Householders, smallholders and small contractors need to clean drives, vehicles and machinery where there is a garden tap but no power socket. They need a petrol-engined cold-water pressure washer that one person can wheel over grass and gravel, with tyres that never go flat. It travels in a van or estate car. Hose, spray gun and four nozzles (three washing fans and one for detergent) stow on the machine, which must also draw detergent from a bottle. Users often let go of the trigger for minutes while the engine runs.

The engine is already chosen: 4.5 kW at 3,600 rpm, about 15 kg, with an SAE J609 face. That face has four 5/16-24 holes on a 92 mm circle, a 41.28 mm recess and a keyed shaft of 19.05 x 61.5 mm. Its four feet are drilled at 76 x 162 mm. Water comes from a tap at up to 8 bar through a 3/4-11.5 garden hose thread. The 6 m pressure hose has M22 x 1.5 ends with 14 mm spigots, and nozzles are 1/4 inch quick-connect.

| Need | Target or limit |
|---|---|
| Volume | 20,000 a year |
| Factory cost, engine included | 200 US dollars at most |
| Pressure at the washing nozzles | 160 bar or more |
| Flow | 8.5 L/min or more |
| Highest pressure, at any setting | 280 bar, the hose's rating |
| Walls under pressure, at 220 bar | 1.5 or more against yield |
| Pump life | 250 hours |
| Recirculated water | 70 °C at most |
| Trigger force to open, mid-trigger | 60 N at most |
| Force to lift the handle for rolling | 100 N at most |
| Size without gun and hose | 850 x 600 x 600 mm |
| Dry mass | 33 kg at most |

---

**What the engine can give**

Power comes first. At 220 bar and 10 L/min the water takes 220 × 10 / 600 = 3.7 kW, so a 4.5 kW engine leaves little for friction. I aim just under 10 L/min at a working speed of 3,400 rpm. The 250 hours then mean 250 × 60 × 3,400 = 51 million pressure pulses, so the pump is a fatigue job and not only a strength job.

**A pump that runs at engine speed**

A three-throw crank pump would need its own crankshaft, connecting rods and probably a reduction gear. At this cost limit I prefer a swashplate keyed straight onto the engine shaft, pushing three axial plungers.

The plungers are 11.96 mm in diameter on a 44 mm circle, and the plate slants 11°. Stroke is 44 × tan 11° = 8.55 mm, and displacement is 3 × 112.3 mm² × 8.55 mm × 3,400 = 9.8 L/min. Sixteen-millimetre plungers would need only 4.8 mm of stroke, but each would push back with 4.4 kN instead of 2.5 kN, and the bearings would pay for it. Ten-millimetre plungers would need 12.2 mm of stroke. They would see the same side force on a slimmer shank, and the pump would grow longer.

One thrust bearing carries the plate in the housing. A second lies on the slanted face, so its free race wobbles without spinning against the plunger domes. Springs return the plungers with 42 to 80 N. Reversing about 50 g at the pump head's end of the stroke takes 0.05 kg × 4.3 mm × (356 rad/s)² = 27 N, so the domes stay in contact.

Housing and guide base are die-cast A380, which at 20,000 a year repays its dies and gives fins, lugs and cored bosses almost free. They need draft, and stock on the machined seats. The swashplate is forged C45 with its seal journal hardened and ground. The plungers are hardened 420 stainless, ground.

The pump head and the outlet body bolted to it are forged 6061, anodised. Brass would be three times as heavy and dearer, which hurts both the mass and the cost limit. Each chamber pushes on a 20 mm seal bore with 6.9 kN. With two chambers loaded, the four M8 head screws share 13.9 kN, 3.5 kN each on average and about 5 kN at the nearest one. The head's flange is 17 mm thick, with a 6 mm radius at the upper lug roots, because those roots take every pulse.

Each plunger has a solid U-cup with a PTFE ring behind it. A brass ring backs both, and below it a slot lets leakage drip out before it reaches the oil seal. Six identical valves use stamped discs, turned seats and acetal cages.

**When the trigger is released**

A plain relief valve would be cheapest, but it dumps the full 3.6 kW into the water. That heats a litre by one degree every 1.2 seconds, and 70 °C arrives quickly. I use an unloader instead. A check spool traps the hose pressure, which drives a rod that lifts a ball off the bypass seat, and the pump then circulates at low pressure. A bought wax valve opening at 60 °C dumps the water if the user stays away.

The trapped pressure acts on the rod's 10 mm piston less its 7.5 mm stem, 34.4 mm². The ball's 4.5 mm seat resists with 15.9 mm². The spring gives 82 N/mm × 4.9 mm = 400 N at the moment of lift, so the bypass opens at 400 / 18.5 mm², about 217 bar before seal friction. I estimate 230 bar with friction. With nothing under it, the setting nut could go in another 0.8 mm before it landed on the rod's shoulder. That would add 35 bar and give about 265 bar, under the hose's 280 but too much for the trigger and the pump head. A steel spacer under the nut therefore stops it at 230 bar. The spacers come in 0.1 mm steps, worth 4.4 bar each, and the water run shows which one a pump needs.

Detergent enters at a venturi with a 1.8 mm throat. At 9.4 L/min the water runs there at 62 m/s, a velocity pressure of 19 bar. With the wide nozzle fitted, the throat should fall below atmosphere and draw past a sprung ball. That isn't shown yet: the losses in hose, gun and nozzle have to be set against the pressure regained behind the throat, and the draw tested. With a washing nozzle, back pressure holds that ball shut.

**A trigger for one hand**

In the gun, water holds a 7 mm ball on a 4.5 mm seat. The trigger pushes it open through a pin, touching the pin's head 15 mm from the pivot, and the fingers pull at 107 mm. At 221 bar the ball needs 351 N plus 24 N of spring, or 53 N at mid-trigger. A 6 mm seat would need 91 N, so it is out.

The valve is a brass forging. Stainless tubes carry the water, and the glass-filled nylon shells hold no pressure. The most heavily stressed tube is the lance, under its G1/4 thread: 11.45 mm root, 8.9 mm bore, 90 MPa at 221 bar.

**A low cart**

The 600 mm height rules out a fixed handle at waist level. A folding one needs hinges and locks that the cost limit does not welcome. I accept a fixed handle about 510 mm high.

Frame and handle are each one bent 31.75 x 1.5 mm steel tube, with one bend radius of 63.5 mm, so they share tooling. A pressed half shell, welded to each frame leg, receives the handle leg with one carriage bolt. The 2.5 mm deck is stamped and folded, and carries the engine on four rubber mounts. The wheels are moulded hubs with polyurethane foamed on, so there is nothing to puncture. Two rubber feet stop the machine walking. Under the frame's heel, 254 mm behind the axle, they would let roughly 100 N on the handle tip the machine back. A folded 2.5 mm leg, welded to each side of the frame, carries them 400 mm behind the axle instead, where tipping takes 29.6 × 9.81 × 248 / 176 = 409 N. One pressing serves both sides. Its steel is too thick for a tapping screw to cut, so each foot is bolted through with a lock nut.

One glass-filled polypropylene panel, screwed across the handle, holds nozzles, hose and gun. Separate hooks and brackets would mean more pieces and more screws.

The lance needs a hold of its own. Hanging free in a moving van, it would load the gun's barrel tube to an estimated 222 MPa against 130 allowed. A steel arm on the frame therefore holds its front end in a clip of 0.8 mm spring steel. The moment at the tube's front thread falls from 0.78 to 0.32 N·m for each g, and the stress to 222 × 0.32 / 0.78 = 91 MPa.

**What I buy, and the order of building**

Engine, hose, bearings, seals, plugs, mounts, wax valve, nozzle coupler, lance clip and fasteners are bought, so their seats are standard. Small fittings are turned from brass bar.

Frame, deck, half shells, legs and lance arm are welded, then coated. The housing takes its shaft seal, swashplate and bearings. The guide base goes in with plungers and springs over 90 ml of oil, and two screws of its own keep the oil in whenever the head is off. Head, outlet body and fittings follow. The pump goes onto the mounted engine and runs on water while the unloader is set, its spacer chosen and fitted, and the nut locked. Handle, panel and the stowed equipment come last.

**Check against the brief**

The model below does not yet have the gun valve's two new plugs, and they hold up its release.

- Volume: the dies, moulds and forgings suit 20,000 a year.
- Cost: not shown. Prices for the engine, bought parts, castings and forgings have to be added up against the 200 dollars before release. The direct drive, aluminium forgings, single panel and shared bend radius serve it.
- Nozzle pressure: estimated at 178 to 197 bar; to be tested. A 0.02 mm error in slot depth can shift a nozzle's flow by up to 6%, so each is flow-tested.
- Flow: 9.8 L/min displaced, which leaves 13% for losses at valves and seals; to be tested.
- Highest pressure: about 230 bar by estimate, with the nut on its spacer; to be tested on water.
- Pressure walls: met in the tubes, where the weakest has 205 / 90 = 2.3 against 1.5, at the lance thread. For the pump head, outlet body and gun valve, the yield margins at thin walls and crossing bores are still to be worked out; in the pump head fatigue sets the limit before yield does.
- Life: to be tested. At 221 bar I estimate the head at 0.93 of its fatigue limit at the lower lug roots, where the screw heads leave no room for a radius. The guide base is at 0.8. At 265 bar, with no spacer under the nut, the head would pass that limit. At 230 bar it stands at an estimated 0.93 × 230 / 221 = 0.97; a margin that thin needs a pulse test of the head.
- Water temperature: the valve opens at 60 °C; to be tested.
- Trigger: about 55 N at the intended 230 bar, before friction; to be tested. Without the nut's spacer, at 265 bar, it would take 63 N and miss.
- Handle lift: met, about 77 N, with the centre of mass estimated 152 mm behind the axle and the handle at 576 mm.
- Size: met, 758 x 504 x 515 mm.
- Mass: met, 29.6 kg.
- Connections: met as drawn, with the engine's 92 mm circle, 41.28 mm recess and 76 x 162 mm feet, the 3/4-11.5 tap thread, M22 x 1.5 with 14 mm bores, and a 1/4 inch nozzle coupler.

Some trade-offs remain. Tall users will stoop, and the buyer has still to say whether that will do or a folding handle is worth its cost. So far back, the feet bear 110 N, where under the frame's heel they would bear 168 N, so a trial must show that the machine still does not walk and that the user's shins clear them. The plungers run in bare aluminium, and the oil cannot be topped up. The 250-hour run must show the wear and the oil left; if either fails, the guides need bushes or the housing a filler. Taper plugs are catalogued for 100 bar; their threads have ample strength (1.7 kN on the M10 plug at 221 bar, about 14 MPa of shear), but they depend on sealant and the water run. The outlet body therefore has four M10 plugs with captive seals on flat seats, catalogued for at least 280 bar, and the taper plug in the pump head sees only tap pressure. The gun valve still misses this: two taper plugs hold pump pressure there. Sealed plugs would stand about 4 mm proud, in the way of the trigger and the shells, so valve, trigger and shells have to be laid out again round them. Finally, the clip has to keep its hold on the lance in a moving van. That needs a shaker test, and until then the gun should travel off the machine.

design.py (build123d, millimetres) builds the pieces and their assembly, and ends with product, the parts list, where each made piece names the folder of its shop programs. Its other words: bodies: what moves as one, the first standing still; joins: how the copies of a body hold; joints: a tree, each at 0 in the pose drawn; stops: copies that meet at the end of a range; followers: pushed along until they touch; rolls: how it runs on the floor; springs: their two ends; order: each copy with the way it comes from, and how far; show: about six seconds of the product at work; along: threaded on before the wire is fixed; yearly: how many are made in a year; spec: the ratings, loads, sizes and flows of such a product; turn: leaves its place by turning. Part 1 of 3:

FILE: design.py
"""Petrol pressure washer: tube cart, bought engine, axial plunger pump with unloader and injector, spray gun."""
from math import cos, radians, sin, sqrt, tan

from build123d import *

# ---- Cart. x runs from the axle toward the handle.
WHEEL_D, TYRE_W, WHEEL_Y = 254, 70, 216
AXLE_Z, AXLE_D, AXLE_L, AXLE_HOLE_AT = WHEEL_D / 2, 12.7, 108, 97.2
RIM_R, RIM_LIP_R, HUB_WALL, SPOKES, SPOKE_PHASE = 86, 92, 3, 6, 30
HUB_SLEEVE, HUB_BOSS_D, SPOKE_Z = (-44.6, 16), 50, (-18, 21)
HUB_BORE = [(13.6, HUB_SLEEVE[0]), (AXLE_D + 0.3, -14), (13.6, HUB_SLEEVE[1])]  # drafted from both ends
TREAD_GROOVES, TREAD_DEPTH = 48, 2
TUBE_D, TUBE_WALL, BEND_R, RAIL_Y = 31.75, 1.5, 63.5, 152.5
RAIL_SLOPE, LEAN, HANDLE_SLOPE = 19.5, 7.5, 20
BUMPER_REACH, HANDLE_REACH = 159, 231
FOOT_X, FOOT_H, FOOT_SEAT, FOOT_HOLE = 400, 25, 7, 6.6  # so far back that a hand on the handle does not tip the machine
STUB_TOP, BOLT_AT, KNEE_AT = 50, 200, 322  # along the upright, from the end of its bend
SADDLE_SPAN, SADDLE_WRAP = (18, 222), 75
SHEET = 2.5
DECK_Z, DECK_X, DECK_SIDE_X, DECK_DROP = 143, (8, 324), (24, 303), 26
DECK_EAR_R, EAR_CORNER, EAR_RELIEF_Z, EAR_RELIEF_R = 20, 12, 133, 1.5  # 1.5 axle diameters of steel all round the axle's centre
DECK_Y, DECK_END_Y = RAIL_Y + TUBE_D / 2 + SHEET, RAIL_Y - TUBE_D / 2 - 0.2
DRAIN_AT, DRAIN_SLOT = (70, 92), (44, 22)
MOUNT_W, MOUNT_H = 26, 20
ENGINE_AT, SHAFT_Z, SHAFT_D, SHAFT_L, KEY_W, KEY_L = (143, -49, DECK_Z + MOUNT_H), 106, 19.05, 61.5, 4.76, 38
ENGINE_FEET, ENGINE_FOOT_H = [(x, y) for x in (-37, -113) for y in (-66, 96)], 13
MOUNTS = [(ENGINE_AT[0] + x, ENGINE_AT[1] + y) for x, y in ENGINE_FEET]
J609_CIRCLE, J609_PILOT, J609_BOLT = 92, 41.28, (7.94, 1.058)  # SAE J609 flange A, 5/16-24 UNF
PILOT_D, PILOT_H = J609_PILOT - 0.04, 3  # the pump's spigot, in the recess round the engine's oil seal

# ---- Panel. x runs up the handle from its knee, z stands square to it.
PANEL_WALL, PANEL_TOP, PANEL_SKIRT, PANEL_X, PANEL_BOW = 2.5, 27, 10.5, (45, 133), 15
PANEL_SCREW_X, PANEL_RIB_Y = (68, 112), 156
HOOK_FLOOR, HOOK_TIP = -20, (-254, 0)
SHELF_AT, SHELF_SIZE, NOZZLE_PITCH, SHELF_SKIRT = (133, 0, 11), (36, 250), 51, 7
GROMMET_HOLE, GROMMET_BORE, GROMMET_FLANGE = 16, 11.2, 2  # grips a 1/4 inch plug
HOLDER_ARM, HOLDER_END, GUN_AT = 22, 230, (158, 203, 11.3)
HOSE_D, COIL_R, COIL_Y = 13, 89, -214
LANCE_CLIP_X, LANCE_CLIP_H, LANCE_STRIP, LANCE_ARM_W, LANCE_ARM_FOOT = -478, 13, 0.8, 30, -138  # the frame's hold on the stowed lance, in the panel's axes

# ---- Pump. z is the crankshaft's axis from the engine's flange
SLANT, PLUNGER_CIRCLE, PLUNGER_D, PLUNGER_L, PLUNGER_DOME = 11, 44, 11.96, 56, 16
STROKE = PLUNGER_CIRCLE * tan(radians(SLANT))
CYLINDERS = [(PLUNGER_CIRCLE / 2 * cos(radians(a)), PLUNGER_CIRCLE / 2 * sin(radians(a))) for a in (270, 30, 150)]
BEARING_Z, BACK_BEARING, WOBBLE_BEARING, WOBBLE_Z = 24, (45, 65, 14), (35, 62, 18), 70  # 51109 and 51207
WOBBLE_SHIFT = 1.2  # up the slant, where the domes touch it
TIPS = [WOBBLE_Z + y * tan(radians(SLANT)) + PLUNGER_DOME * (1 / cos(radians(SLANT)) - 1) for _, y in CYLINDERS]
FLANGE_T, HOUSING_L, HOUSING_R, SHAFT_SEAL_Z, CORE_PLUG_Z = 7, 100, 41.5, 5, SHAFT_L + 1.5
FINS = (-21, -14, -7, 0, 7)
LUGS, LUG_R, LUG_L = [(x, y) for x in (-45, 45) for y in (-22, 22)], 8, 17
BASE_SCREWS, BASE_LUG_R, BASE_LUG_L = [(-47, 0), (47, 0)], 5.5, 11  # they keep the oil bath shut while the head is off
BASE_T, SPIGOT_D, SPIGOT_L, GUIDE_L, OIL_SEAL_Z, WEEP_W = 5, 73, 7, 17.5, 109, 5
HEAD_Z, HEAD_FLANGE, LUG_ROOT_R, HEAD_TOP, HEAD_SIDE, LEAD_IN = 112, 17, 6, 42, 29, 0.5
RETAINER_AT, RETAINER_T, RETAINER_D, RETAINER_BORE = 5.1, 1.5, 22, 12.2
CLIP_GROOVE_D, CLIP_GROOVE = 11.5, (RETAINER_AT - 1, RETAINER_AT + 0.1)  # DIN 471, 12 x 1
WATER_SEAL_AT, WATER_SEAL_H, BACKUP_T = 4, 4, 1  # a PTFE ring behind each U-cup keeps its heel out of the gap round the plunger
KEEPER_AT, KEEPER_FLANGE, KEEPER_L, KEEPER_RING, KEEPER_FLAT = 8.2, 1.4, 12.6, 1.2, 9.3
VALVE_Z, GALLERY_Z, VALVE_D, VALVE_H, VALVE_FLOOR_Z = 128, 156, 13, 14, 147
SEAT_H, CAGE_AT, DISC_D, DISC_T, DISC_LIFT = 6.5, 4, 9, 1, 2
CAGE_ROOF, CAGE_HUB, CAGE_VENT, CAGE_LEG = 1.4, 6.6, 2.4, 2
INLET_Y, RISER_X = CYLINDERS[0][1], CYLINDERS[1][0]
BODY_Y, BODY_TOP, BODY_X, BODY_BACK, OUTLET_Z, OUTLET_FACE, BARB_X, BARB_Y = 55, 66, (-34, 56), 169, 104, 62, 30, 77
BODY_SCREWS = [*[(x, z) for x in (-24, 24) for z in (117, 141)], (9.5, 117)]
SPOOL_X, VENTURI_X, SENSE_X, SPOOL_LIFT, THROAT, MIXER = 6, 20, 42, 2.5, 1.8, 2.3
BYPASS_SEAT_X, ROD_X, SLEEVE_X, SETTING_NUT_X, ROD_TRAVEL = 8, 9.3, 46, 72, 2
PISTON_AT, ROD_L, SETTING_ROOM = 16.7, 97.7, 0.8  # the piston stops in the body; a spacer, chosen at the water run, fills the nut's room above the rod's shoulder
ROD_SHOULDER = SETTING_NUT_X - SETTING_ROOM - ROD_X
PISTON_GROOVE, STEM_GROOVE = (19.5, 22.5), (44, 47)  # each takes an O-ring and, on its low-pressure side, a backup ring
BALL_D, SEAT_BORE, SOAP_BALL_D, SOAP_FLOOR_Y, SOAP_SEAT_Y = 7, 4.5, 4.76, 63.5, 73.5
STRAINER_AT, SOAP_HOSE_TOP = (-41, 62), 129
GARDEN_THREAD, M22 = (26.99, 2.209), (22, 1.5)  # 3/4-11.5 NH; M22 x 1.5 with a 14 mm spigot

# ---- Gun. x runs back along the barrel from the neck
SHELL_WALL, SHELL_HALF, SHELL_EDGE, GUARD_T, GUARD_HALF = 2.5, 16, 10, 4, 9
GRIP_SLOPE, GRIP_L, GRIP_HALF, VALVE_AT = 47.5, 148, 22, (103, 11)
SHELL_SCREWS = [(30, 15), (30, -14), (143, -11), (196, -72)]
BARREL_D, BARREL_L, RIBS, RIB_PITCH, RIB_D = 26, 276, 10, 12, 34
INLET_PIPE_D, BARREL_PIPE_D, PIPE_BORE, PIPE_NOSE, PIPE_THREAD, FLATS_L = 10, 12, 6, 3, 15, 8
PIPE_SEAT, PIPE_TAP, SPIGOT_Z = 13, 11.3, BARREL_L + 1.5  # each pipe is screwed home, its nose on the floor of its hole
GUN_VALVE_X, GUN_VALVE_HALF, GUN_SEAT_X, GUN_PORT_AT = (76, 121), 8, 95, 32
PIN_D, PIN_HEAD, PIN_GUIDE_HEAD, PIN_GUIDE_L = 2.96, 1.6, 14, 23.8
PIVOT, TRIGGER_FRONT, TRIGGER_WEB, TRIGGER_HALF, TRIGGER_SWING = (62, 24), 52, 4, 9.5, 10
TRIGGER_ELBOW, TRIGGER_KNEE, TRIGGER_SLOPE, TRIGGER_L, TRIGGER_DEPTH = -24, (87, -37), 55, 86, (13, 11.1)
LATCH_AT, LATCH_L, LATCH_R, LATCH_HOLE, LATCH_BAR, LATCH_SWING = 42, 25.8, 3.5, 2.92, 5, 100
LANCE_D, LANCE_BORE, LANCE_L, G14 = 13.5, 8.9, 345, (13.157, 1.337)  # G1/4
NOZZLES = {15: (2, 1, 120, 1.9), 25: (2, 1, 90, 2), 40: (2, 0, 82, 2.05), 65: (5, 0, 82, 3.8)}  # fan angle: approach, drilled orifice if any, the slot's angle and depth
NOZZLE_L, NOZZLE_POINT, COLLAR_D, COLLAR_H = 27, 25.6, 25, 8

# Springs: wire, outside diameter, active coils, free length, fitted length
PLUNGER_SPRING, PLUNGER_ROOM = (2, 21.5, 5, 37), HOUSING_L - RETAINER_AT - RETAINER_T  # one spring, named twice for its two fitted lengths
SPRINGS = {"Lower plunger spring": (*PLUNGER_SPRING, PLUNGER_ROOM - TIPS[0]), "Upper plunger spring": (*PLUNGER_SPRING, PLUNGER_ROOM - TIPS[1]),
           "Valve spring": (0.4, 6, 3, 7.5, VALVE_H - CAGE_ROOF - SEAT_H - DISC_T), "Unloader spring": (3.5, 19, 5, 37.4, 33),
           "Bypass spring": (0.6, 7, 14, 36, 29.3), "Check spring": (0.5, 6, 4, 11, 8.5), "Soap spring": (0.25, 4.4, 6, 8, 6.8),
           "Gun spring": (1, 7.5, 6, 18, 13.6)}

# Turned pieces: the outside and the bore as (diameter, z) points
TURNED = {
    "Seal ring": ([(23.2, 0), (23.96, 0.4), (23.96, 4.6), (23.2, 5)], [(12.2, 0), (12.2, 5)]),
    "Valve seat": ([(9.4, 0), (10, 0.4), (10, 2.4), (12.94, 2.4), (12.94, CAGE_AT), (9.2, CAGE_AT), (9.2, SEAT_H)], [(7, 0), (7, SEAT_H)]),
    "Bypass seat": ([(8.55, 0), (8.55, 4.4), (8, 5)], [(SEAT_BORE, 0), (SEAT_BORE, 5)]),
    "Unloader rod": ([(2.5, 0), (2.5, 7), (5, 8.5), (5, PISTON_AT), (9.2, PISTON_AT), (9.96, 17.5), (9.96, PISTON_GROOVE[0]), *[(7.6, z) for z in PISTON_GROOVE],
                      (9.96, PISTON_GROOVE[1]), (9.96, 28.7), (9, 29.2), (9, 36.7), (7.46, 36.7), (7.46, STEM_GROOVE[0]), *[(5.1, z) for z in STEM_GROOVE], (7.46, STEM_GROOVE[1]),
                      (7.46, ROD_SHOULDER), (6, ROD_SHOULDER), (6, ROD_L - 0.7), (4.6, ROD_L)], [(3, ROD_L - 5.5), (3, ROD_L - 0.3), (3.6, ROD_L)]),
    "Unloader sleeve": ([(12.6, 0), (14, 0.7), (14, 7.5), (12.6, 7.5), (12.6, 10), (22, 10), (22, 15), (11, 15), (11, 20)], [(8.3, 0), (7.5, 0.4), (7.5, 20)]),
    "Setting nut": ([(10.2, 0), (11, 0.4), (11, 22), (22, 22), (22, 28)], [(6.2, 0), (6.2, 16), (6, 16), (6, 28)]),
    "Check spool": ([(4.5, 0), (6.5, 0.6), (6.5, 0.8), (5.7, 0.8), (5.7, 2.4), (8.4, 2.4), (8.4, 7), (9.9, 7), (9.9, 11.1), (9.3, 11.5)],
                    [(4, 3.5), (4, 8.5), (6.5, 8.5), (6.5, 11.5)]),
    "Venturi": ([(11.2, 0), (11.96, 0.6), (11.96, 2), (9.1, 2), (9.1, 4.5), (11.96, 4.5), (11.96, 7.5), (9.1, 7.5), (9.1, 12.5), (11.96, 12.5), (11.96, 14.5),
                 (9.1, 14.5), (9.1, 17), (11.96, 17), (11.96, 18.6), (9, 18.6), (9, 30)],
                [(6.5, 0), (6.5, 3), (4, 3), (THROAT, 3.66), (THROAT, 9.2), (MIXER, 9.2), (MIXER, 19.5), (6, 19.5), (6, 30)]),
    "Outlet fitting": ([(14, 0), (16, 1), (16, 9), (14, 9), (14, 12), (27.8, 12), (27.8, 20), (19.6, 20), (19.6, 36), (22, 37.2), (22, 49), (20, 50)],
                       [(6, 0), (6, 37), (14, 37), (14, 49.2), (14.8, 50)]),
    "Supply connector": ([(14, 0), (16, 1), (16, 9), (14, 9), (14, 12), (20, 12), (20, 35), (24, 35), (24, 38)], [(8, 0), (8, 38)]),
    "Soap barb": ([(8.6, 0), (10, 0.7), (10, 8), (8.6, 8), (8.6, 10), (15.1, 10), (15.1, 15), (6.6, 15), (6.6, 22), (7.8, 22), (6.6, 26), (6.6, 29)],
                  [(5.5, 0), (5.5, 6.5), (3, 6.5), (3, 29)]),
    "Gun pin": ([(4.2, 0), (5, 0.4), (5, PIN_HEAD), (PIN_D, PIN_HEAD), (PIN_D, 32.5), (2, 34), (2, 37.7)], []),
    "Pin guide": ([(9.3, 0), (9.3, PIN_GUIDE_HEAD), (6, PIN_GUIDE_HEAD), (6, 15.6), (7, 15.6), (7, 19.2), (5.46, 20), (5.46, PIN_GUIDE_L)], [(3, 0), (3, PIN_GUIDE_L)]),
    "Gun inlet": ([(25.5, 0), (25.5, 10), (17, 10), (17, 15), (22, 17.5), (22, 28), (20, 29)],
                  [(10, 0), (10, PIPE_TAP), (9, PIPE_TAP), (9, PIPE_SEAT), (6, PIPE_SEAT), (6, 17), (14, 17), (14, 28.2), (14.8, 29)]),
    "Gun spigot": ([(16.5, 0), (16.5, 15), (19.6, 15), (19.6, 18), (13.94, 18), (13.94, 23), (11.1, 23), (11.1, 25.5), (13.94, 25.5), (13.94, 27.2), (13, 28)],
                   [(12, 0), (12, PIPE_TAP), (11, PIPE_TAP), (11, PIPE_SEAT), (6, PIPE_SEAT), (6, 28)]),
    "Coupling nut": ([(25.4, 0), (26.1, 0.6), (26.1, 20)], [(16.8, 0), (16.8, 3), (20.5, 3), (20.5, 6), (22, 6), (22, 20)]),
    "Lance adapter": ([(20, 0), (22, 1), (22, 12), (19.6, 13.2), (19.6, 26), (25.5, 26), (25.5, 33), (20, 36), (19, 38)], [(14.8, 0), (14, 0.8), (14, 12), (11.8, 12), (11.8, 27), (G14[0], 27), (G14[0], 38)]),
    "Lance": ([(11.8, 0), (G14[0], 0.7), (G14[0], 14), (LANCE_D, 14.2), (LANCE_D, LANCE_L - 14.2), (G14[0], LANCE_L - 14), (G14[0], LANCE_L - 0.7), (11.8, LANCE_L)], [(LANCE_BORE, 0), (LANCE_BORE, LANCE_L)]),
    # 1/4 inch quick-connect plug
    "Nozzle": ([(7.8, 0), (9, 0.8), (9, 4), (11.8, 5.4), (11.8, 7.5), (9.4, 7.5), (9.4, 11.5), (11.8, 11.5), (11.8, NOZZLE_L - 0.5), (11, NOZZLE_L)], [(5, 0), (5, 23)]),
}
HEXAGONS = {"Unloader sleeve": 19, "Setting nut": 19, "Outlet fitting": 24, "Soap barb": 13, "Pin guide": 8, "Gun inlet": 22, "Lance adapter": 22}
KEY_SOCKETS = {"Supply connector": (8, 0), "Unloader rod": (3, ROD_L - 3.5), "Gun spigot": (6, PIPE_SEAT)}  # across flats, and the floor's z

# Drillings: mouth, way in, and steps of (diameter, depth, "drill" | "seat" | "flat" | "ream" | "lead" | pitch of the thread)
POINTS = {"drill": 140, "seat": 118}  # a "lead" is the 30 degree lead-in for a seal, where its bore begins
X, Y, Z = Vector(1, 0, 0), Vector(0, 1, 0), Vector(0, 0, 1)
GRIP_WAY = Vector(cos(radians(GRIP_SLOPE)), -sin(radians(GRIP_SLOPE)))
J609 = [(x, y) for x in (-J609_CIRCLE / sqrt(8), J609_CIRCLE / sqrt(8)) for y in (-J609_CIRCLE / sqrt(8), J609_CIRCLE / sqrt(8))]
M10_PLUG = [(9, 11.5, "drill"), (10, 9.5, 1)]  # for plugs with a captive seal, on a flat seat
PLUG_TAP, PLUG_SINK, PLUG_PAD, PAD_Z = 11, 2, 18, BODY_BACK + 4  # ports for DIN 906 taper plugs, which bind within 1 mm of flush; the head's lies sunk under the outlet body
M8_PLUG, M16_PORT = [(7, PLUG_TAP + 2, "drill"), (8, PLUG_TAP, 1)], [(17, 0, "lead"), (17, 3, "flat"), (16, 13.5, 1.5)]
HOUSING_HOLES = [*[((x, y, 0), Z, [(8.5, FLANGE_T + 1, "drill")]) for x, y in J609],
                 *[((x, y, HOUSING_L), -Z, [(6.8, LUG_L + 4, "drill"), (8, LUG_L + 1, 1.25)]) for x, y in LUGS],
                 *[((x, y, HOUSING_L), -Z, [(5, BASE_LUG_L + 1, 0.8)]) for x, y in BASE_SCREWS]]
BASE_HOLES = [*[((x, y, HEAD_Z), -Z, [(24, 2, "ream"), (20, 2, "lead"), (20, HEAD_Z - OIL_SEAL_Z + 5, "ream"), (12, HEAD_Z - HOUSING_L + GUIDE_L + 2, "ream")]) for x, y in CYLINDERS],
              *[((x, y, HOUSING_L + BASE_T), -Z, [(5.5, BASE_T + 1, "drill")]) for x, y in BASE_SCREWS],
              *[((x, y, HEAD_Z), -Z, [(8.5, 14, "drill")]) for x, y in LUGS]]
HEAD_HOLES = [
    *[((x, y, HEAD_Z), Z, [(24, 3, "ream"), (20, 3, "lead"), (20, KEEPER_AT + KEEPER_FLANGE, "ream"), (15, 23, "flat"), (VALVE_D, 23, "lead"),
                           (VALVE_D, VALVE_FLOOR_Z - HEAD_Z, "ream"), (7, GALLERY_Z - HEAD_Z, "drill")]) for x, y in CYLINDERS],
    *[((x, y, HEAD_Z), Z, [(8.5, HEAD_FLANGE + 1, "drill")]) for x, y in LUGS],
    *[((x, HEAD_TOP, VALVE_Z), -Y, [(17, 1.15, "flat"), (VALVE_D, 1.15, "lead"), (VALVE_D, VALVE_H, "ream"), (6, HEAD_TOP - y - 2, "drill")]) for x, y in CYLINDERS],
    ((RISER_X, HEAD_TOP, GALLERY_Z), -Y, [(12, 1.15, "flat"), (7, HEAD_TOP - INLET_Y, "drill")]),
    ((-RISER_X, HEAD_TOP, GALLERY_Z), -Y, [(8.5, PLUG_SINK, "flat"), (7, HEAD_TOP - INLET_Y, "drill"), (8, PLUG_SINK + PLUG_TAP, 1)]),
    *[((x, HEAD_TOP, z), -Y, [(4.2, 15, "drill"), (5, 12.5, 0.8)]) for x, z in BODY_SCREWS],
    ((HEAD_SIDE + 6, INLET_Y, GALLERY_Z), -X, [*M16_PORT, (14.5, 17, "flat"), (10, 36, "drill")]),
    ((-HEAD_SIDE - 6, INLET_Y, GALLERY_Z), X, [(11.8, 15, "flat"), (G14[0], 12, G14[1]), (10, 36, "drill")])]

BODY_HOLES = [
    *[((x, HEAD_TOP, VALVE_Z), Y, [(10, BODY_Y - HEAD_TOP + 2, "drill")]) for x, y in CYLINDERS],
    ((RISER_X, HEAD_TOP, GALLERY_Z), Y, [(7, BODY_Y - HEAD_TOP, "drill")]),
    *[((x, HEAD_TOP, z), Y, [(5.5, BODY_TOP - HEAD_TOP + 2, "drill")]) for x, z in BODY_SCREWS],
    ((BODY_X[0], BODY_Y, VALVE_Z), X, [*M10_PLUG, (6, RISER_X - BODY_X[0], "drill")]),
    ((BODY_X[0], BODY_Y, GALLERY_Z), X, [(9, BYPASS_SEAT_X - 1 - BODY_X[0], "drill"), (10, PLUG_TAP, 1), (8.5, BYPASS_SEAT_X + 5 - BODY_X[0], "ream"), (6, 52, "drill")]),
    ((BODY_X[1], BODY_Y, GALLERY_Z), -X, [(15.5, 0, "lead"), (15.5, 2.5, "flat"), (13, 17.5, "flat"), (14, 11, 1), (10, 17.5, "lead"), (10, BODY_X[1] - ROD_X - PISTON_AT + ROD_TRAVEL, "ream"), (8, 41, "flat")]),
    ((OUTLET_FACE, BODY_Y, OUTLET_Z), -X, [*M16_PORT, (14.5, 23, "flat"), (12, 23, "lead"), (12, OUTLET_FACE - VENTURI_X + 0.4, "ream"),
                                           (10, OUTLET_FACE - SPOOL_X - 2.5, "ream"), (9.5, OUTLET_FACE - SPOOL_X - 1.5, "seat"), (5.5, OUTLET_FACE + 1, "drill")]),
    *[((x, BODY_Y, PAD_Z), -Z, [*M10_PLUG, (6, PAD_Z - OUTLET_Z, "drill")]) for x in (0, SENSE_X)],
    ((BARB_X, BARB_Y, OUTLET_Z), -Y, [(11, 0, "lead"), (11, 2, "flat"), (9, BARB_Y - SOAP_FLOOR_Y, "flat"), (10, 11.6, 1), (2, 18, "drill")])]
HEAD_SPOTS = [((k * (HEAD_SIDE + 9), INLET_Y, GALLERY_Z), X * -k, [(23, 3, "flat")]) for k in (-1, 1)]
BODY_SPOTS = [((BODY_X[1] + 2, BODY_Y, GALLERY_Z), -X, [(30, 2, "flat")]), ((OUTLET_FACE + 2, BODY_Y, OUTLET_Z), -X, [(30, 2, "flat")]), ((BARB_X, BARB_Y + 1, OUTLET_Z), -Y, [(23, 1, "flat")]),
              *[((BODY_X[0] - 2, BODY_Y, z), X, [(16, 2, "flat")]) for z in (VALVE_Z, GALLERY_Z)], *[((x, BODY_Y, PAD_Z + 2), -Z, [(30, 2, "flat")]) for x in (0, SENSE_X)]]

GUN_VALVE_HOLES = [
    ((GUN_VALVE_X[1], VALVE_AT[1], 0), -X, [(9, GUN_VALVE_X[1] - GUN_SEAT_X, "flat"), (10, PLUG_TAP, 1), (SEAT_BORE, 31.5, "ream")]),
    ((GUN_VALVE_X[0], VALVE_AT[1], 0), X, [(6.3, 8.5, "drill"), (7, 7.2, 0.75), (5.5, PIN_GUIDE_L - PIN_GUIDE_HEAD + 2, "ream"), (3.2, 14, "drill")]),
    ((GUN_VALVE_X[0], 0, 0), X, [(11, PIPE_SEAT, "flat"), (BARREL_PIPE_D, PIPE_TAP, 1), (PIPE_BORE, 16, "drill")]),
    ((91, -15, 0), Y, [*M8_PLUG, (4, 26, "drill")]),
    (tuple(Vector(VALVE_AT) + GRIP_WAY * GUN_PORT_AT), -GRIP_WAY, [(9, PIPE_SEAT, "flat"), (INLET_PIPE_D, PIPE_TAP, 1), (5, GUN_PORT_AT, "drill")]),
    ((*PIVOT, GUN_VALVE_HALF), -Z, [(4, 15, "ream")])]

LOW = (Align.CENTER, Align.CENTER, Align.MIN)
HIGH = (Align.CENTER, Align.CENTER, Align.MAX)


def toward(degrees):
    """The unit vector that rises by this angle from +x."""
    return Vector(cos(radians(degrees)), 0, sin(radians(degrees)))


def at(point, way=Z):
    """A place whose z axis points this way."""
    return Plane(origin=point, z_dir=way).location


# Corners of the tubes' centre lines, in the cart's middle plane
UP, RAIL = toward(90 - LEAN), toward(-RAIL_SLOPE)
HEEL_Z = FOOT_H + TUBE_D / 2 + BEND_R
HEEL_X = (BEND_R / cos(radians(RAIL_SLOPE)) + AXLE_Z - HEEL_Z) / tan(radians(RAIL_SLOPE))
UPRIGHT = Vector(HEEL_X, 0, HEEL_Z) + toward(-LEAN) * BEND_R
HEEL = UPRIGHT - UP * BEND_R * tan(radians(90 - LEAN + RAIL_SLOPE) / 2)
BUMPER, KNEE = Z * AXLE_Z - RAIL * BUMPER_REACH, UPRIGHT + UP * KNEE_AT
FRAME_PATH = [UPRIGHT + UP * STUB_TOP, HEEL, BUMPER]
HANDLE_PATH = [FRAME_PATH[0], KNEE, KNEE + toward(HANDLE_SLOPE) * HANDLE_REACH]
PANEL = Location(KNEE, (0, -HANDLE_SLOPE, 0))
SHELF = Location(SHELF_AT, (0, HANDLE_SLOPE, 0))
NOZZLE_YS = [NOZZLE_PITCH * k for k in range(-2, 3)]
WOBBLE = Location((0, 0, WOBBLE_Z), (SLANT, 0, 0)) * Pos(0, WOBBLE_SHIFT, -WOBBLE_BEARING[2])
BUTT = Vector(VALVE_AT) + GRIP_WAY * GRIP_L
BUTT_FACE = Plane(BUTT, x_dir=Z.cross(GRIP_WAY), z_dir=GRIP_WAY).location
BLADE = Location(TRIGGER_KNEE, -TRIGGER_SLOPE)
LATCH = BLADE * Pos(LATCH_AT, TRIGGER_WEB + LATCH_R, 0)


# ---------------------------------------------------------------- Features that many pieces share
def rounded(*corners, radius=0):
    """A face through corners (x, y) or (x, y, radius of that corner)."""
    with BuildSketch() as face:
        Polygon(*[c[:2] for c in corners], align=None)
        if face.faces()[0].normal_at().Z < 0:
            Polygon(*[c[:2] for c in corners[::-1]], align=None, mode=Mode.REPLACE)
        for x, y, r in [(*c, radius)[:3] for c in corners]:
            if r:
                fillet(face.vertices().sort_by_distance((x, y, 0))[0], r)
    return face.sketch


def revolved(outside, bore=()):
    """A round piece from its outside and its bore, both as (diameter, z) points."""
    (_, low), (_, high) = outside[0], outside[-1]
    inner = [(0, low), (0, high)] if not bore else [*[(0, low), (0, bore[0][1])] * (bore[0][1] > low), *bore, *[(0, bore[-1][1]), (0, high)] * (bore[-1][1] < high)]
    with BuildPart() as piece:
        with BuildSketch(Plane.XZ):
            Polygon(*[(d / 2, z) for d, z in [*outside, *inner[::-1]]], align=None)
        revolve(axis=Axis.Z)
    return piece.part


def turned(name):
    with BuildPart() as piece:
        add(revolved(*TURNED[name]))
        if name in HEXAGONS:
            with BuildSketch():
                RegularPolygon(HEXAGONS[name] / 2, 6, major_radius=False)
            extrude(amount=60, mode=Mode.INTERSECT)
        if name in KEY_SOCKETS:
            flats, floor = KEY_SOCKETS[name]
            add(Pos(0, 0, floor) * hexagon(flats, 40), mode=Mode.SUBTRACT)
    return piece.part


def drillings(holes):
    """What the tools take out: each step from just outside the mouth, a drill with its point."""
    def cut(d, depth, how):
        if how == "lead":
            return [(d + 3 * LEAD_IN, depth - LEAD_IN * sqrt(3) / 2), (d - 2 * LEAD_IN, depth + 2 * LEAD_IN * sqrt(3))]
        return [(d, -2), (d, depth), (0.01, depth + d / 2 / tan(radians(POINTS[how] / 2)))] if how in POINTS else [(d, -2), (d, depth)]

    return [at(mouth, way) * revolved(cut(*step)) for mouth, way, steps in holes for step in steps]


def drafted(face, up, down=0, angle=1):
    """A prism on the parting plane z = 0, which narrows toward both ends."""
    halves = []
    for height in (h for h in (up, -down) if h):
        with BuildPart() as half:
            extrude(face, amount=abs(height), dir=Z)
            draft(half.faces().filter_by(Plane.XY, reverse=True), Plane.XY, angle) if angle else None
        halves.append(half.part if height > 0 else half.part.mirror(Plane.XY))
    with BuildPart() as prism:
        add(halves)
    return prism.part


def pipe(points, d, bore, radius):
    with BuildPart() as tube:
        with BuildLine() as path:
            FilletPolyline(*points, radius=radius)
        with BuildSketch(Plane(points[0], z_dir=Vector(points[1]) - Vector(points[0]))):
            Circle(d / 2)
            if bore:
                Circle(bore / 2, mode=Mode.SUBTRACT)
        sweep(path=path.line)
    return tube.part


def ring(outside, bore, height):
    return revolved([(outside, 0), (outside, height)], [(bore, 0), (bore, height)])


def make_spring(name):
    wire, outside, _, _, fitted = SPRINGS[name]
    return ring(outside, outside - 2 * wire, fitted)


# ---------------------------------------------------------------- Cart
def hoop(side):
    """The corners of a tube that runs along the near side, across, and back along the far side."""
    return [p - Y * RAIL_Y for p in side] + [p + Y * RAIL_Y for p in side[::-1]]


def make_frame_tube():
    with BuildPart() as frame:
        add(pipe(hoop(FRAME_PATH), TUBE_D, TUBE_D - 2 * TUBE_WALL, BEND_R))
        with Locations(at(Z * AXLE_Z, Y)):
            Cylinder(6.5, 2 * DECK_Y, mode=Mode.SUBTRACT)  # axles
    return frame.part


def make_leg():
    """From the flank of the frame's heel back to a foot; the tube's axis is y = 0, and both sides take the same piece."""
    inside, outside, rear = TUBE_D / 2, TUBE_D / 2 + SHEET, FOOT_X + 22
    with BuildPart() as leg:
        extrude(Plane.YZ.offset(HEEL_X) * rounded((-19, FOOT_H), (outside, FOOT_H, 2 * SHEET), (outside, HEEL_Z), (inside, HEEL_Z), (inside, FOOT_H + SHEET, SHEET), (-19, FOOT_H + SHEET)), amount=rear + 8 - HEEL_X)
        extrude(Plane.XZ * rounded((HEEL_X + 12, FOOT_H + 7), (HEEL_X + 48, FOOT_H + 7), (HEEL_X + 48, 0), (rear, 0), (rear, FOOT_H + 20, 10), (HEEL_X + 72, HEEL_Z - 6), (HEEL_X + 12, HEEL_Z - 6)),
                amount=40, both=True, mode=Mode.INTERSECT)
        fillet(leg.edges().filter_by(Axis.Z).sort_by_distance((rear, -19, FOOT_H))[0], 12)
        with Locations(at((HEEL_X, 0, HEEL_Z), Y)):
            Cylinder(BEND_R - 8, 80, mode=Mode.SUBTRACT)  # the welded edge follows the tube's bend
        with Locations((FOOT_X, 0, FOOT_H)):
            Cylinder(FOOT_HOLE / 2, 10, mode=Mode.SUBTRACT)
    return leg.part


def make_lance_arm():
    """From the frame's far flank up and out over the tyre, square to the stowed lance."""
    inside, (_, y, z) = RAIL_Y + TUBE_D / 2, GUN_AT
    top = z - LANCE_CLIP_H
    with BuildPart() as arm:
        extrude(Plane.YZ.offset(-LANCE_ARM_W / 2) * rounded((inside, LANCE_ARM_FOOT), (inside + SHEET, LANCE_ARM_FOOT), (inside + SHEET, top - SHEET, SHEET), (y + 10, top - SHEET), (y + 10, top), (inside, top, 2 * SHEET)),
                amount=LANCE_ARM_W)
        fillet(arm.edges().filter_by(Axis.Z).group_by(Axis.Y)[-1], 8)
        with Locations((0, y, top)):
            Cylinder(2.25, 10, mode=Mode.SUBTRACT)  # for the clip's screw
    return arm.part


def make_handle():
    with BuildPart() as handle:
        add(pipe(hoop(HANDLE_PATH), TUBE_D, TUBE_D - 2 * TUBE_WALL, BEND_R))
        with Locations(at(UPRIGHT + UP * BOLT_AT, Y)):
            Cylinder(4.5, 2 * DECK_Y, mode=Mode.SUBTRACT)
        with Locations(*[PANEL * Pos(x, y) for x in PANEL_SCREW_X for y in (-RAIL_Y, RAIL_Y)]):
            Cylinder(2.25, TUBE_D + 2, mode=Mode.SUBTRACT)
    return handle.part


def make_saddle():
    """Along x, round the tube's axis, crown toward +z."""
    low, high = SADDLE_SPAN
    reach = TUBE_D * tan(radians(SADDLE_WRAP))
    with BuildPart() as saddle:
        with BuildSketch(Plane.YZ.offset(low)):
            Circle(TUBE_D / 2 + SHEET)
            Circle(TUBE_D / 2, mode=Mode.SUBTRACT)
            Polygon((0, 0), (reach, TUBE_D), (-reach, TUBE_D), align=None, mode=Mode.INTERSECT)
        extrude(amount=high - low)
        with Locations((BOLT_AT, 0, TUBE_D / 2)):
            Box(8.6, 8.6, 10, mode=Mode.SUBTRACT)  # for the carriage bolt's neck
    return saddle.part


def make_deck():
    def channel(start, end):
        low = DECK_Z - DECK_DROP
        return rounded((start, low), (start + SHEET, low), (start + SHEET, DECK_Z - SHEET, SHEET), (end - SHEET, DECK_Z - SHEET, SHEET),
                       (end - SHEET, low), (end, low), (end, DECK_Z, 2 * SHEET), (start, DECK_Z, 2 * SHEET))

    (front, rear), low, high = DECK_SIDE_X, AXLE_Z - DECK_EAR_R, AXLE_Z + DECK_EAR_R
    with BuildPart() as deck:
        extrude(Plane.YZ.offset(front) * channel(-DECK_Y, DECK_Y), amount=rear - front)
        extrude(Plane.XZ * channel(*DECK_X), amount=DECK_END_Y, both=True)
        with BuildSketch(Plane.XZ.offset(-DECK_Y), Plane.XZ.offset(DECK_Y - SHEET)):  # ears for the axles, with a relief beside the bend
            add(rounded((-DECK_EAR_R, low, EAR_CORNER), (front + 2, low), (front + 22, DECK_Z - DECK_DROP), (front, DECK_Z - 2 * SHEET), (front, EAR_RELIEF_Z, EAR_RELIEF_R),
                        (DECK_EAR_R, EAR_RELIEF_Z, EAR_RELIEF_R), (DECK_EAR_R, high, EAR_CORNER), (-DECK_EAR_R, high, EAR_CORNER)))
            with Locations((0, AXLE_Z)):
                Circle(6.5, mode=Mode.SUBTRACT)
        extrude(amount=SHEET)
        with BuildSketch(Plane.XY.offset(DECK_Z)):
            with Locations(*MOUNTS):
                Circle(4.5)
            with Locations(DRAIN_AT):
                SlotOverall(*DRAIN_SLOT)
        extrude(amount=-SHEET, mode=Mode.SUBTRACT)
    return deck.part


# ---------------------------------------------------------------- Wheel: axis z, outer side toward +z
def rim_seat():
    """The rim's outside, on which the tyre is foamed."""
    edge = TYRE_W / 2
    return [(2 * RIM_LIP_R, -edge), (2 * RIM_LIP_R, 2 - edge), (2 * RIM_R, 3.5 - edge), (2 * RIM_R, edge - 3.5), (2 * RIM_LIP_R, edge - 2), (2 * RIM_LIP_R, edge)]


def hub_windows(grow):
    """The windows between the spokes; grown by the wall, the spokes' flanks."""
    outline = rounded((28, -7, 3), (78, -25, 5), (RIM_R - 1.5, 0, 70), (78, 25, 5), (28, 7, 3))
    with BuildPart() as windows:
        with Locations((0, 0, TYRE_W / 2 + 1)), PolarLocations(0, SPOKES):
            add(drafted(Face(outline.wire().offset_2d(grow)) if grow else outline, 0, TYRE_W / 2 + 1 - SPOKE_Z[0], 1))
    return windows.part


def hub_front_room():
    """The dished face, the recess for the axle's head, and the windows."""
    edge, inner, face = TYRE_W / 2, 2 * (RIM_R - HUB_WALL), SPOKE_Z[1]
    with BuildPart() as front:
        add(revolved([(124, face), (inner - 2, edge - 4), (inner + 3, edge - 3), (inner + 4, edge + 1)]))
        add(revolved([(HUB_BOSS_D + 1, face - 1), (HUB_BOSS_D, face + 5)]), mode=Mode.SUBTRACT)
        add(revolved([(HUB_BOSS_D - 9, HUB_SLEEVE[1]), (HUB_BOSS_D - 7, edge + 1)]))
        add(hub_windows(0))
    return front.part


def hub_back_room():
    """The hollow of rim and spokes, round the sleeve and its ribs."""
    edge, inner, face, (low, high) = TYRE_W / 2, 2 * (RIM_R - HUB_WALL), SPOKE_Z[1], HUB_SLEEVE
    with BuildPart() as back:
        add(revolved([(inner + 1.5, -edge - 1), (inner - 1, edge - 7.5), (125, face - HUB_WALL)]))
        add(revolved([(19, low), (20.4, high - HUB_WALL), (HUB_BOSS_D - 3, high - HUB_WALL), (HUB_BOSS_D - 2, face)]), mode=Mode.SUBTRACT)
        add(hub_windows(HUB_WALL), mode=Mode.SUBTRACT)
        with Locations((0, 0, face)), PolarLocations(0, SPOKES):
            add(drafted(rounded((8, -1.3), (27, -1.3), (27, 1.3), (8, 1.3)), 0, face - 2 - SPOKE_Z[0], 0.7), mode=Mode.SUBTRACT)
    return back.part


def make_wheel_hub():
    with BuildPart() as hub:
        add(revolved(rim_seat()))
        add([hub_front_room(), hub_back_room()], mode=Mode.SUBTRACT)
        add(revolved([(19, HUB_SLEEVE[0]), (20.4, HUB_SLEEVE[1] - HUB_WALL)]))
        add(revolved(HUB_BORE), mode=Mode.SUBTRACT)
    return hub.part


def tyre_body(sink=0):
    edge, crown = TYRE_W / 2, WHEEL_D / 2 - sink
    with BuildPart() as body:
        with BuildSketch(Plane.XZ):
            add(rounded((0, -edge), (crown - 4, -edge, 5), (crown + 0.3, 0, 40), (crown - 4, edge, 5), (0, edge)))
        revolve(axis=Axis.Z)
    return body.part


def make_tyre():
    with BuildPart() as groove:  # only one flank waves, so that the mould can open
        with BuildSketch(Plane.YZ.offset(WHEEL_D / 2 - 12)):
            with BuildLine():
                Spline((1.2, 1), (2, 9), (5, 22), (6, TYRE_W / 2 + 1))
                Polyline((1.2, 1), (0, 1), (-0.6, TYRE_W / 2 + 1), (6, TYRE_W / 2 + 1))
            make_face()
        extrude(amount=14)
        add(tyre_body(TREAD_DEPTH), mode=Mode.SUBTRACT)
    with BuildPart() as tyre:
        add(tyre_body())
        add(revolved(rim_seat()), mode=Mode.SUBTRACT)
        with PolarLocations(0, TREAD_GROOVES):
            add([groove.part, Rot(180, 0, 0) * groove.part], mode=Mode.SUBTRACT)
    return tyre.part


# ---------------------------------------------------------------- Panel
def panel_section(sink, cradle):
    """All that lies this far under the panel's top, in y and z: hose hook, top, and the gun's upper arm or its cradle."""
    (tip_y, tip_z), (_, gun_y, gun_z), top = HOOK_TIP, GUN_AT, PANEL_TOP
    seat = BARREL_D / 2 + 0.2
    far = [(gun_y - 17, top, 11), (gun_y - 12, gun_z - seat, 10), (gun_y + 7, gun_z - seat, 10), (gun_y + 14, gun_z - 8), (HOLDER_END + 30, gun_z - 8)] if cradle else [(HOLDER_END + 30, top)]
    with BuildSketch() as section:
        add(rounded((tip_y - 30, -90), (tip_y - 30, tip_z), (tip_y + 4, tip_z), (tip_y + 12, HOOK_FLOOR, 8), (-RAIL_Y - 31, HOOK_FLOOR, 8), (-RAIL_Y - 23.5, top, 27), *far, (HOLDER_END + 30, -90)))
        if sink:
            offset(amount=-sink)
    return section.sketch


def under_top(sink):
    """The room under the panel's top, sunk by this much; the cradle is the front half of the far end."""
    middle = sum(PANEL_X) / 2
    with BuildPart() as room:
        extrude(Plane.YZ.offset(middle) * panel_section(sink, False), amount=120)
        extrude(Plane.YZ.offset(middle) * panel_section(sink, True), amount=-120)
    return room.part


def panel_plan():
    (front, rear), bow, fork = PANEL_X, PANEL_BOW, GUN_AT[1] - 30
    return rounded((front, HOOK_TIP[0], 6), (rear, HOOK_TIP[0], 6), (rear, -138, 30), (rear - bow, -108, 30), (rear - bow, 108, 30), (rear, 138, 30), (rear, HOLDER_END, 6),
                   (rear - HOLDER_ARM, HOLDER_END, 6), (rear - HOLDER_ARM, fork, 6), (front + HOLDER_ARM, fork, 6), (front + HOLDER_ARM, HOLDER_END, 6), (front, HOLDER_END, 6),
                   (front, 154, 30), (front - bow, 118, 30), (front - bow, -118, 30), (front, -154, 30))


def shelf_plan():
    depth, width = SHELF_SIZE
    return rounded((-depth / 2 - 5, -width / 2), (depth / 2 - 2, 8 - width / 2, 8), (depth / 2 - 2, width / 2 - 8, 8), (-depth / 2 - 5, width / 2))


def shelf_skirt():
    """Round the shelf's free edge; it hangs along the mould's pull."""
    with BuildSketch() as edge:
        add(shelf_plan())
        add(offset(shelf_plan(), -2.2, mode=Mode.PRIVATE), mode=Mode.SUBTRACT)
        with Locations((-8, 0)):
            Rectangle(*SHELF_SIZE, align=(Align.MIN, Align.CENTER), mode=Mode.INTERSECT)
    with BuildPart() as skirt:
        loft([SHELF * edge.sketch, Pos(0, 0, -SHELF_SKIRT) * SHELF * offset(edge.sketch, -0.25, mode=Mode.PRIVATE)], ruled=True)
    return skirt.part

def panel_room():
    """The hollow under the panel, less its ribs and screw bosses."""
    with BuildPart() as room:
        extrude(Pos(0, 0, -40) * offset(panel_plan(), -PANEL_WALL, mode=Mode.PRIVATE), amount=70, taper=1.5)
        add(under_top(PANEL_WALL), mode=Mode.INTERSECT)
        for x in (67, 89, 111):  # ribs under the hook
            add(Location((x, 0, PANEL_TOP), (180, 0, 0)) * drafted(rounded((-1.4, RAIL_Y + 20), (1.4, RAIL_Y + 20), (1.4, 270), (-1.4, 270)), 66, 0, 0.5), mode=Mode.SUBTRACT)
        with Locations(*[(x, y, TUBE_D / 2) for x in PANEL_SCREW_X for y in (-RAIL_Y, RAIL_Y)]):
            Cone(4.6, 4.9, PANEL_TOP - TUBE_D / 2, align=LOW, mode=Mode.SUBTRACT)
    return room.part


def panel_pilots():
    return [Pos(x, y) * revolved([(3.3, 10), (3.05, PANEL_TOP - 1.8)]) for x in PANEL_SCREW_X for y in (-RAIL_Y, RAIL_Y)]


def barrel_seat():
    return at((PANEL_X[1] - HOLDER_ARM - 5, *GUN_AT[1:]), X) * revolved([(BARREL_D + 0.4, 0), (BARREL_D + 0.4, 40)])


def make_panel():
    with BuildPart() as bosses:
        with Locations(*[(x, y, TUBE_D / 2) for x in PANEL_SCREW_X for y in (-RAIL_Y, RAIL_Y)]):
            Cone(4.6, 4.9, PANEL_TOP - TUBE_D / 2, align=LOW)
        add(under_top(1), mode=Mode.INTERSECT)
    with BuildPart() as panel:
        extrude(Pos(0, 0, -40) * panel_plan(), amount=70, taper=1.5)
        add(under_top(0), mode=Mode.INTERSECT)
        add(under_top(PANEL_SKIRT) - extrude(SHELF * shelf_plan(), 8, dir=Z, mode=Mode.PRIVATE), mode=Mode.SUBTRACT)  # the skirt runs down to the shelf
        add(bosses.part)
        add([SHELF * drafted(shelf_plan(), 0, PANEL_WALL, 0), shelf_skirt()])
        add([panel_room(), barrel_seat(), *panel_pilots()], mode=Mode.SUBTRACT)
        with BuildSketch(Plane.XY.offset(PANEL_TOP)) as bead:  # the raised border of the label field
            add(offset(panel_plan(), -3, mode=Mode.PRIVATE))
            Rectangle(400, 2 * PANEL_RIB_Y - 8, mode=Mode.INTERSECT)
            add(offset(bead.sketch, -2, mode=Mode.PRIVATE), mode=Mode.SUBTRACT)
        extrude(amount=1.5)
        with Locations(*[SHELF * Pos(0, y) for y in NOZZLE_YS]):
            Cylinder(GROMMET_HOLE / 2, 3 * PANEL_WALL, mode=Mode.SUBTRACT)
    return panel.part


# ---------------------------------------------------------------- Bought: the engine, its feet on z = 0 and its flange on x = 0
def block(size, place, radius, top=0, foot=0):
    """A box with round upright corners, standing on a place."""
    with BuildPart() as box:
        Box(*size, align=LOW)
        fillet(box.edges().filter_by(Axis.Z), radius)
        for edge, r in ((-1, top), (0, foot)):
            if r:
                fillet(box.edges().group_by(Axis.Z)[edge], r)
    return place * box.part if isinstance(place, Location) else Pos(place) * box.part

def make_engine_block():
    crank = Vector(0, 0, SHAFT_Z)
    barrel = Plane(crank - X * 62, x_dir=X, z_dir=(0, cos(radians(25)), sin(radians(25)))).location
    case = [(-48, 22), (-78, 62), (-80, 150), (-52, 190), (40, 192), (108, 150), (112, 70), (78, 22)]
    with BuildPart() as engine:
        extrude(Plane.YZ.offset(-10) * rounded(*case, radius=18), amount=-117)  # crankcase
        extrude(Plane.YZ.offset(-10) * offset(rounded(*case, radius=18), -12, mode=Mode.PRIVATE), amount=5, taper=30)  # its cover
        add(block((104, 186, ENGINE_FOOT_H), (-75, 15, 0), 3))
        add(block((100, 122, 20), (-72, 15, 8), 8))
        for y, z in case[1:7]:  # the cover's bolts in their bosses
            with Locations(at((-34, y * 0.97, SHAFT_Z + (z - SHAFT_Z) * 0.96), X)):
                Cylinder(10, 26, align=LOW)
                Cylinder(8, 28, align=LOW)
                add(Pos(0, 0, 28) * hexagon(12, 6))
        with BuildSketch(Plane.YZ.offset(-10)):  # flange with four pads
            with Locations((0, SHAFT_Z)):
                Circle(44)
                with Locations(*J609):
                    Circle(11)
        extrude(amount=10)
        with Locations(at(crank, X)):
            Cylinder(J609_PILOT / 2, PILOT_H + 1, align=HIGH, mode=Mode.SUBTRACT)
            add(revolved([(25.1, -30.1), (25.1, -11.9), (SHAFT_D + 0.1, -11.9), (SHAFT_D + 0.1, 4)]), mode=Mode.SUBTRACT)
            with Locations(*J609):
                Cylinder(J609_BOLT[0] / 2, 32, mode=Mode.SUBTRACT)
        for z, length in ((70, 74), (96, 86), (122, 80)):  # ribs and bosses on the near side
            add(block((length, 14, 7), (-68, -79, z), 3))
        add(block((22, 16, 26), (-84, -84, 128), 3))
        add(block((20, 28, 16), (-112, -80, 150), 3))
        with Locations(at((-92, -76, 168), -Y)):
            Cylinder(12, 22, align=LOW)  # oil alert unit
            Cylinder(5, 26, align=LOW)
        with Locations(at((-16, -56, 48), (0.35, -0.75, 0.55))):
            Cylinder(12, 34, align=LOW)  # oil filler and its dipstick
            Cylinder(14, 3, align=LOW)
            Box(22, 6, 50, align=LOW)
        for place in (at((-72, -78, 7), -Y), at((-23, -48, 14), X)):  # drain plugs
            add(place * ring(17, 1, 3))
            add(place * hexagon(11, 10))
        for x in (-118, -40):
            add(block((16, 18, 42), (x, -62, 180), 3))  # the tank's feet
            add(block((16, 18, 42), (x, 30, 180), 3))
        for x in range(-108, -20, 11):
            add(block((3, 84, 14), (x, -4, 186), 1))  # ribs on top
        add(barrel * revolved([(84, 60), (84, 150)]))
        for k in range(9):
            add(block((104, 108, 2.5), barrel * Pos(0, 0, 88 + 8 * k), 16))  # cooling fins
        add(block((86, 84, 40), barrel * Pos(0, 0, 150), 10))  # head
        for k in range(4):
            add(block((108, 100, 2.5), barrel * Pos(0, 0, 161 + 8 * k), 10))
        add(block((88, 74, 28), barrel * Pos(0, 0, 190), 16, 8))  # valve cover and its bolts
        add([barrel * Pos(x, y, 190) * hexagon(9, 14) for x in (-42, 42) for y in (-35, 35)])
        add(pipe([(-30, 152, 186), (-2, 152, 206), (-2, 160, 240)], 28, 0, 16))  # exhaust
        outlet = Location((-12, 152, 199), (0, 55, 0))
        add(block((22, 62, 7), outlet, 10))
        add([outlet * Pos(0, y, 7) * hexagon(10, 7) for y in (-23, 23)])  # its flange and nuts
        add(block((58, 42, 62), (-142, 150, 168), 10))  # carburettor
        Box(600, 600, 240, align=LOW, mode=Mode.INTERSECT)
        with Locations(*ENGINE_FEET):
            Cylinder(4.5, 2 * ENGINE_FOOT_H + 2, mode=Mode.SUBTRACT)
    return engine.part


def make_engine_shroud():
    with BuildPart() as shroud:
        with BuildSketch(Plane.YZ.offset(-127)):
            with Locations((0, SHAFT_Z)):
                Circle(110)
                Rectangle(128, 120, rotation=25, align=(Align.MIN, Align.CENTER))
        extrude(amount=-72)
        fillet(shroud.edges().group_by(Axis.X)[0], 10)
        recoil = at((-199, 0, SHAFT_Z), -X)
        add(recoil * revolved([(200, 0), (200, 5), (192, 6), (186, 32), (172, 41), (150, 44)]))
        with Locations(recoil * Pos(0, 0, 12)):
            with PolarLocations(74, 36):
                Box(48, 5, 40, align=LOW, mode=Mode.SUBTRACT)  # air slots
        add(pipe([(-216, 55, 160), (-216, 88, 193), (-216, 89, 195)], 14, 0, 0.5))
        add(block((70, 18, 16), Location((-216, 88, 193), (-45, 0, 0)), 7, 3))  # starter grip
        switch = at((-160, -101, 136), (0, -0.96, 0.27))
        add(switch * revolved([(44, 0), (42, 11), (30, 12), (28, 19)]))  # stop switch
        add(block((6, 34, 30), switch * Rot(0, 0, 70), 2))
        add(block((44, 44, 12), switch * Pos(0, 0, -2), 12, 2))
        add(at((-148, -84, 172), (0, -0.8, 0.6)) * hexagon(10, 8))  # screw
    return shroud.part


def make_engine_tank():
    with BuildPart() as tank:
        with Locations((0, 0, 257)):
            add(drafted(rounded((-114, -101), (114, -101), (114, 101), (-114, 101), radius=42), 49, 35, 8))
        fillet(tank.edges().group_by(Axis.Z)[-1], 22)
        fillet(tank.edges().group_by(Axis.Z)[0], 10)
        add(block((243, 216, 5), (0, 0, 255), 46, 1.5, 1.5))  # rolled seam
        with Locations((0, 0, 296)):  # the raised back, round the filler
            add(drafted(rounded((-100, -80, 26), (6, -64, 50), (62, -30, 34), (62, 30, 34), (6, 64, 50), (-100, 80, 26)), 16, 0, 40))
        with BuildSketch(Plane.XZ.offset(94)):  # the flat for the warning label
            add(rounded((-34, 262), (34, 262), (30, 304), (-30, 304), radius=4))
        extrude(amount=12, mode=Mode.SUBTRACT)
        extrude(Plane.YZ * rounded((-110, 288), (-94, 288), (-90, 301, 10), (-76, 303), (-76, 306), (-110, 306)), amount=31, both=True, mode=Mode.SUBTRACT)  # it runs on over the shoulder
    return Pos(-110, -21) * tank.part


def make_engine_cap():
    with BuildPart() as cap:
        add(revolved([(78, 312), (77, 338), (68, 345), (40, 346)]))
        with Locations((0, 0, 312)):
            with PolarLocations(43, 8):
                Cylinder(8, 40, align=LOW, mode=Mode.SUBTRACT)
        with Locations((0, 0, 346)), PolarLocations(38, 8):
            Sphere(9, mode=Mode.SUBTRACT)  # finger hollows in the rim
    return Pos(-110, -21) * cap.part


def make_engine_air_cleaner():
    with BuildPart() as cleaner:
        add(block((106, 116, 82), (0, 0, 250), 17, 14))
        add(block((110, 120, 20), (0, 0, 230), 18, 0, 5))
        add(block((56, 100, 18), Location((0, 2, 316), (5, 0, 0)), 8, 4))  # the ridge, which runs out toward the front
        add(revolved([(32, 330), (30, 342)]))  # wing nut on its stud
        add(block((7, 30, 14), (0, 0, 336), 2, 1.5))
        add(revolved([(10, 340), (10, 351), (6, 351), (6, 352)]))
    return Pos(-162, 153) * cleaner.part


def make_engine_silencer():
    with BuildPart() as guard:
        add(block((102, 130, 85), (0, 0, 240), 13, 9))
        add(block((106, 134, 3), (0, 0, 240), 14))
        for x, y in ((-23, -19), (14, 27)):
            add(Pos(x, y) * revolved([(20, 319), (32, 325)]), mode=Mode.SUBTRACT)
            add(Pos(x, y, 319) * hexagon(9, 4))
        with Locations(*[at((51, 11.5 * i, 258 + 12 * k), X) for i in range(-4, 5) for k in range(5)]):
            Cylinder(2.8, 8, mode=Mode.SUBTRACT)
    return Pos(-10, 174) * guard.part


def make_engine_shaft():
    with BuildPart() as shaft:
        add(revolved([(25, -30), (25, -12), (SHAFT_D, -12), (SHAFT_D, SHAFT_L - 1), (SHAFT_D - 2, SHAFT_L)]))
        with Locations((0, SHAFT_D / 2, SHAFT_L)):
            Box(KEY_W, KEY_W, KEY_L + 1, align=HIGH, mode=Mode.SUBTRACT)
    return shaft.part


# ---------------------------------------------------------------- Bought: standard parts
def hexagon(flats, height):
    with BuildPart() as prism:
        with BuildSketch():
            RegularPolygon(flats / 2, 6, major_radius=False)
        extrude(amount=height)
    return prism.part


def make_cap_screw(d, length, head, key):
    with BuildPart() as screw:
        add(revolved([(d - 1.2, -length), (d, 0.6 - length), (d, 0), (head, 0), (head, 0.9 * d), (head - 0.2 * d, d)]))
        add(Pos(0, 0, 0.45 * d) * hexagon(key, d), mode=Mode.SUBTRACT)
    return screw.part


def make_tapping_screw(d, length):
    with BuildPart() as screw:
        add(revolved([(0.2 * d, -length), (d, 0.8 * d - length), (d, 0), (1.9 * d, 0), (1.9 * d, 0.48 * d), (1.28 * d, 0.83 * d)]))
        with Locations((0, 0, 0.4 * d)), PolarLocations(0, 2, angular_range=180):
            Box(d, 0.2 * d, d, align=LOW, mode=Mode.SUBTRACT)
    return screw.part


def make_nut(d, flats, height, flange=0, collar=0):
    with BuildPart() as nut:
        add(hexagon(flats, height))
        if flange:
            Cylinder(flange / 2, 1.2, align=LOW)
        if collar:
            add(revolved([(12.2, height), (10.4, height + collar)]))
        Cylinder(d / 2, 40, mode=Mode.SUBTRACT)
    return nut.part


def make_carriage_bolt():
    with BuildPart() as bolt:
        add(revolved([(6.8, -45), (8, -44.4), (8, 0), (18, 0), (18, 1), (13, 3.2), (5, 4.3)]))
        Box(8.2, 8.2, SHEET - 0.1, align=HIGH)
    return bolt.part


def make_plug(d, key):
    with BuildPart() as plug:
        add(revolved([(d - 1, -8), (d, -7.5), (d, 0)]))
        add(Pos(0, 0, -4) * hexagon(key, 4), mode=Mode.SUBTRACT)
    return plug.part
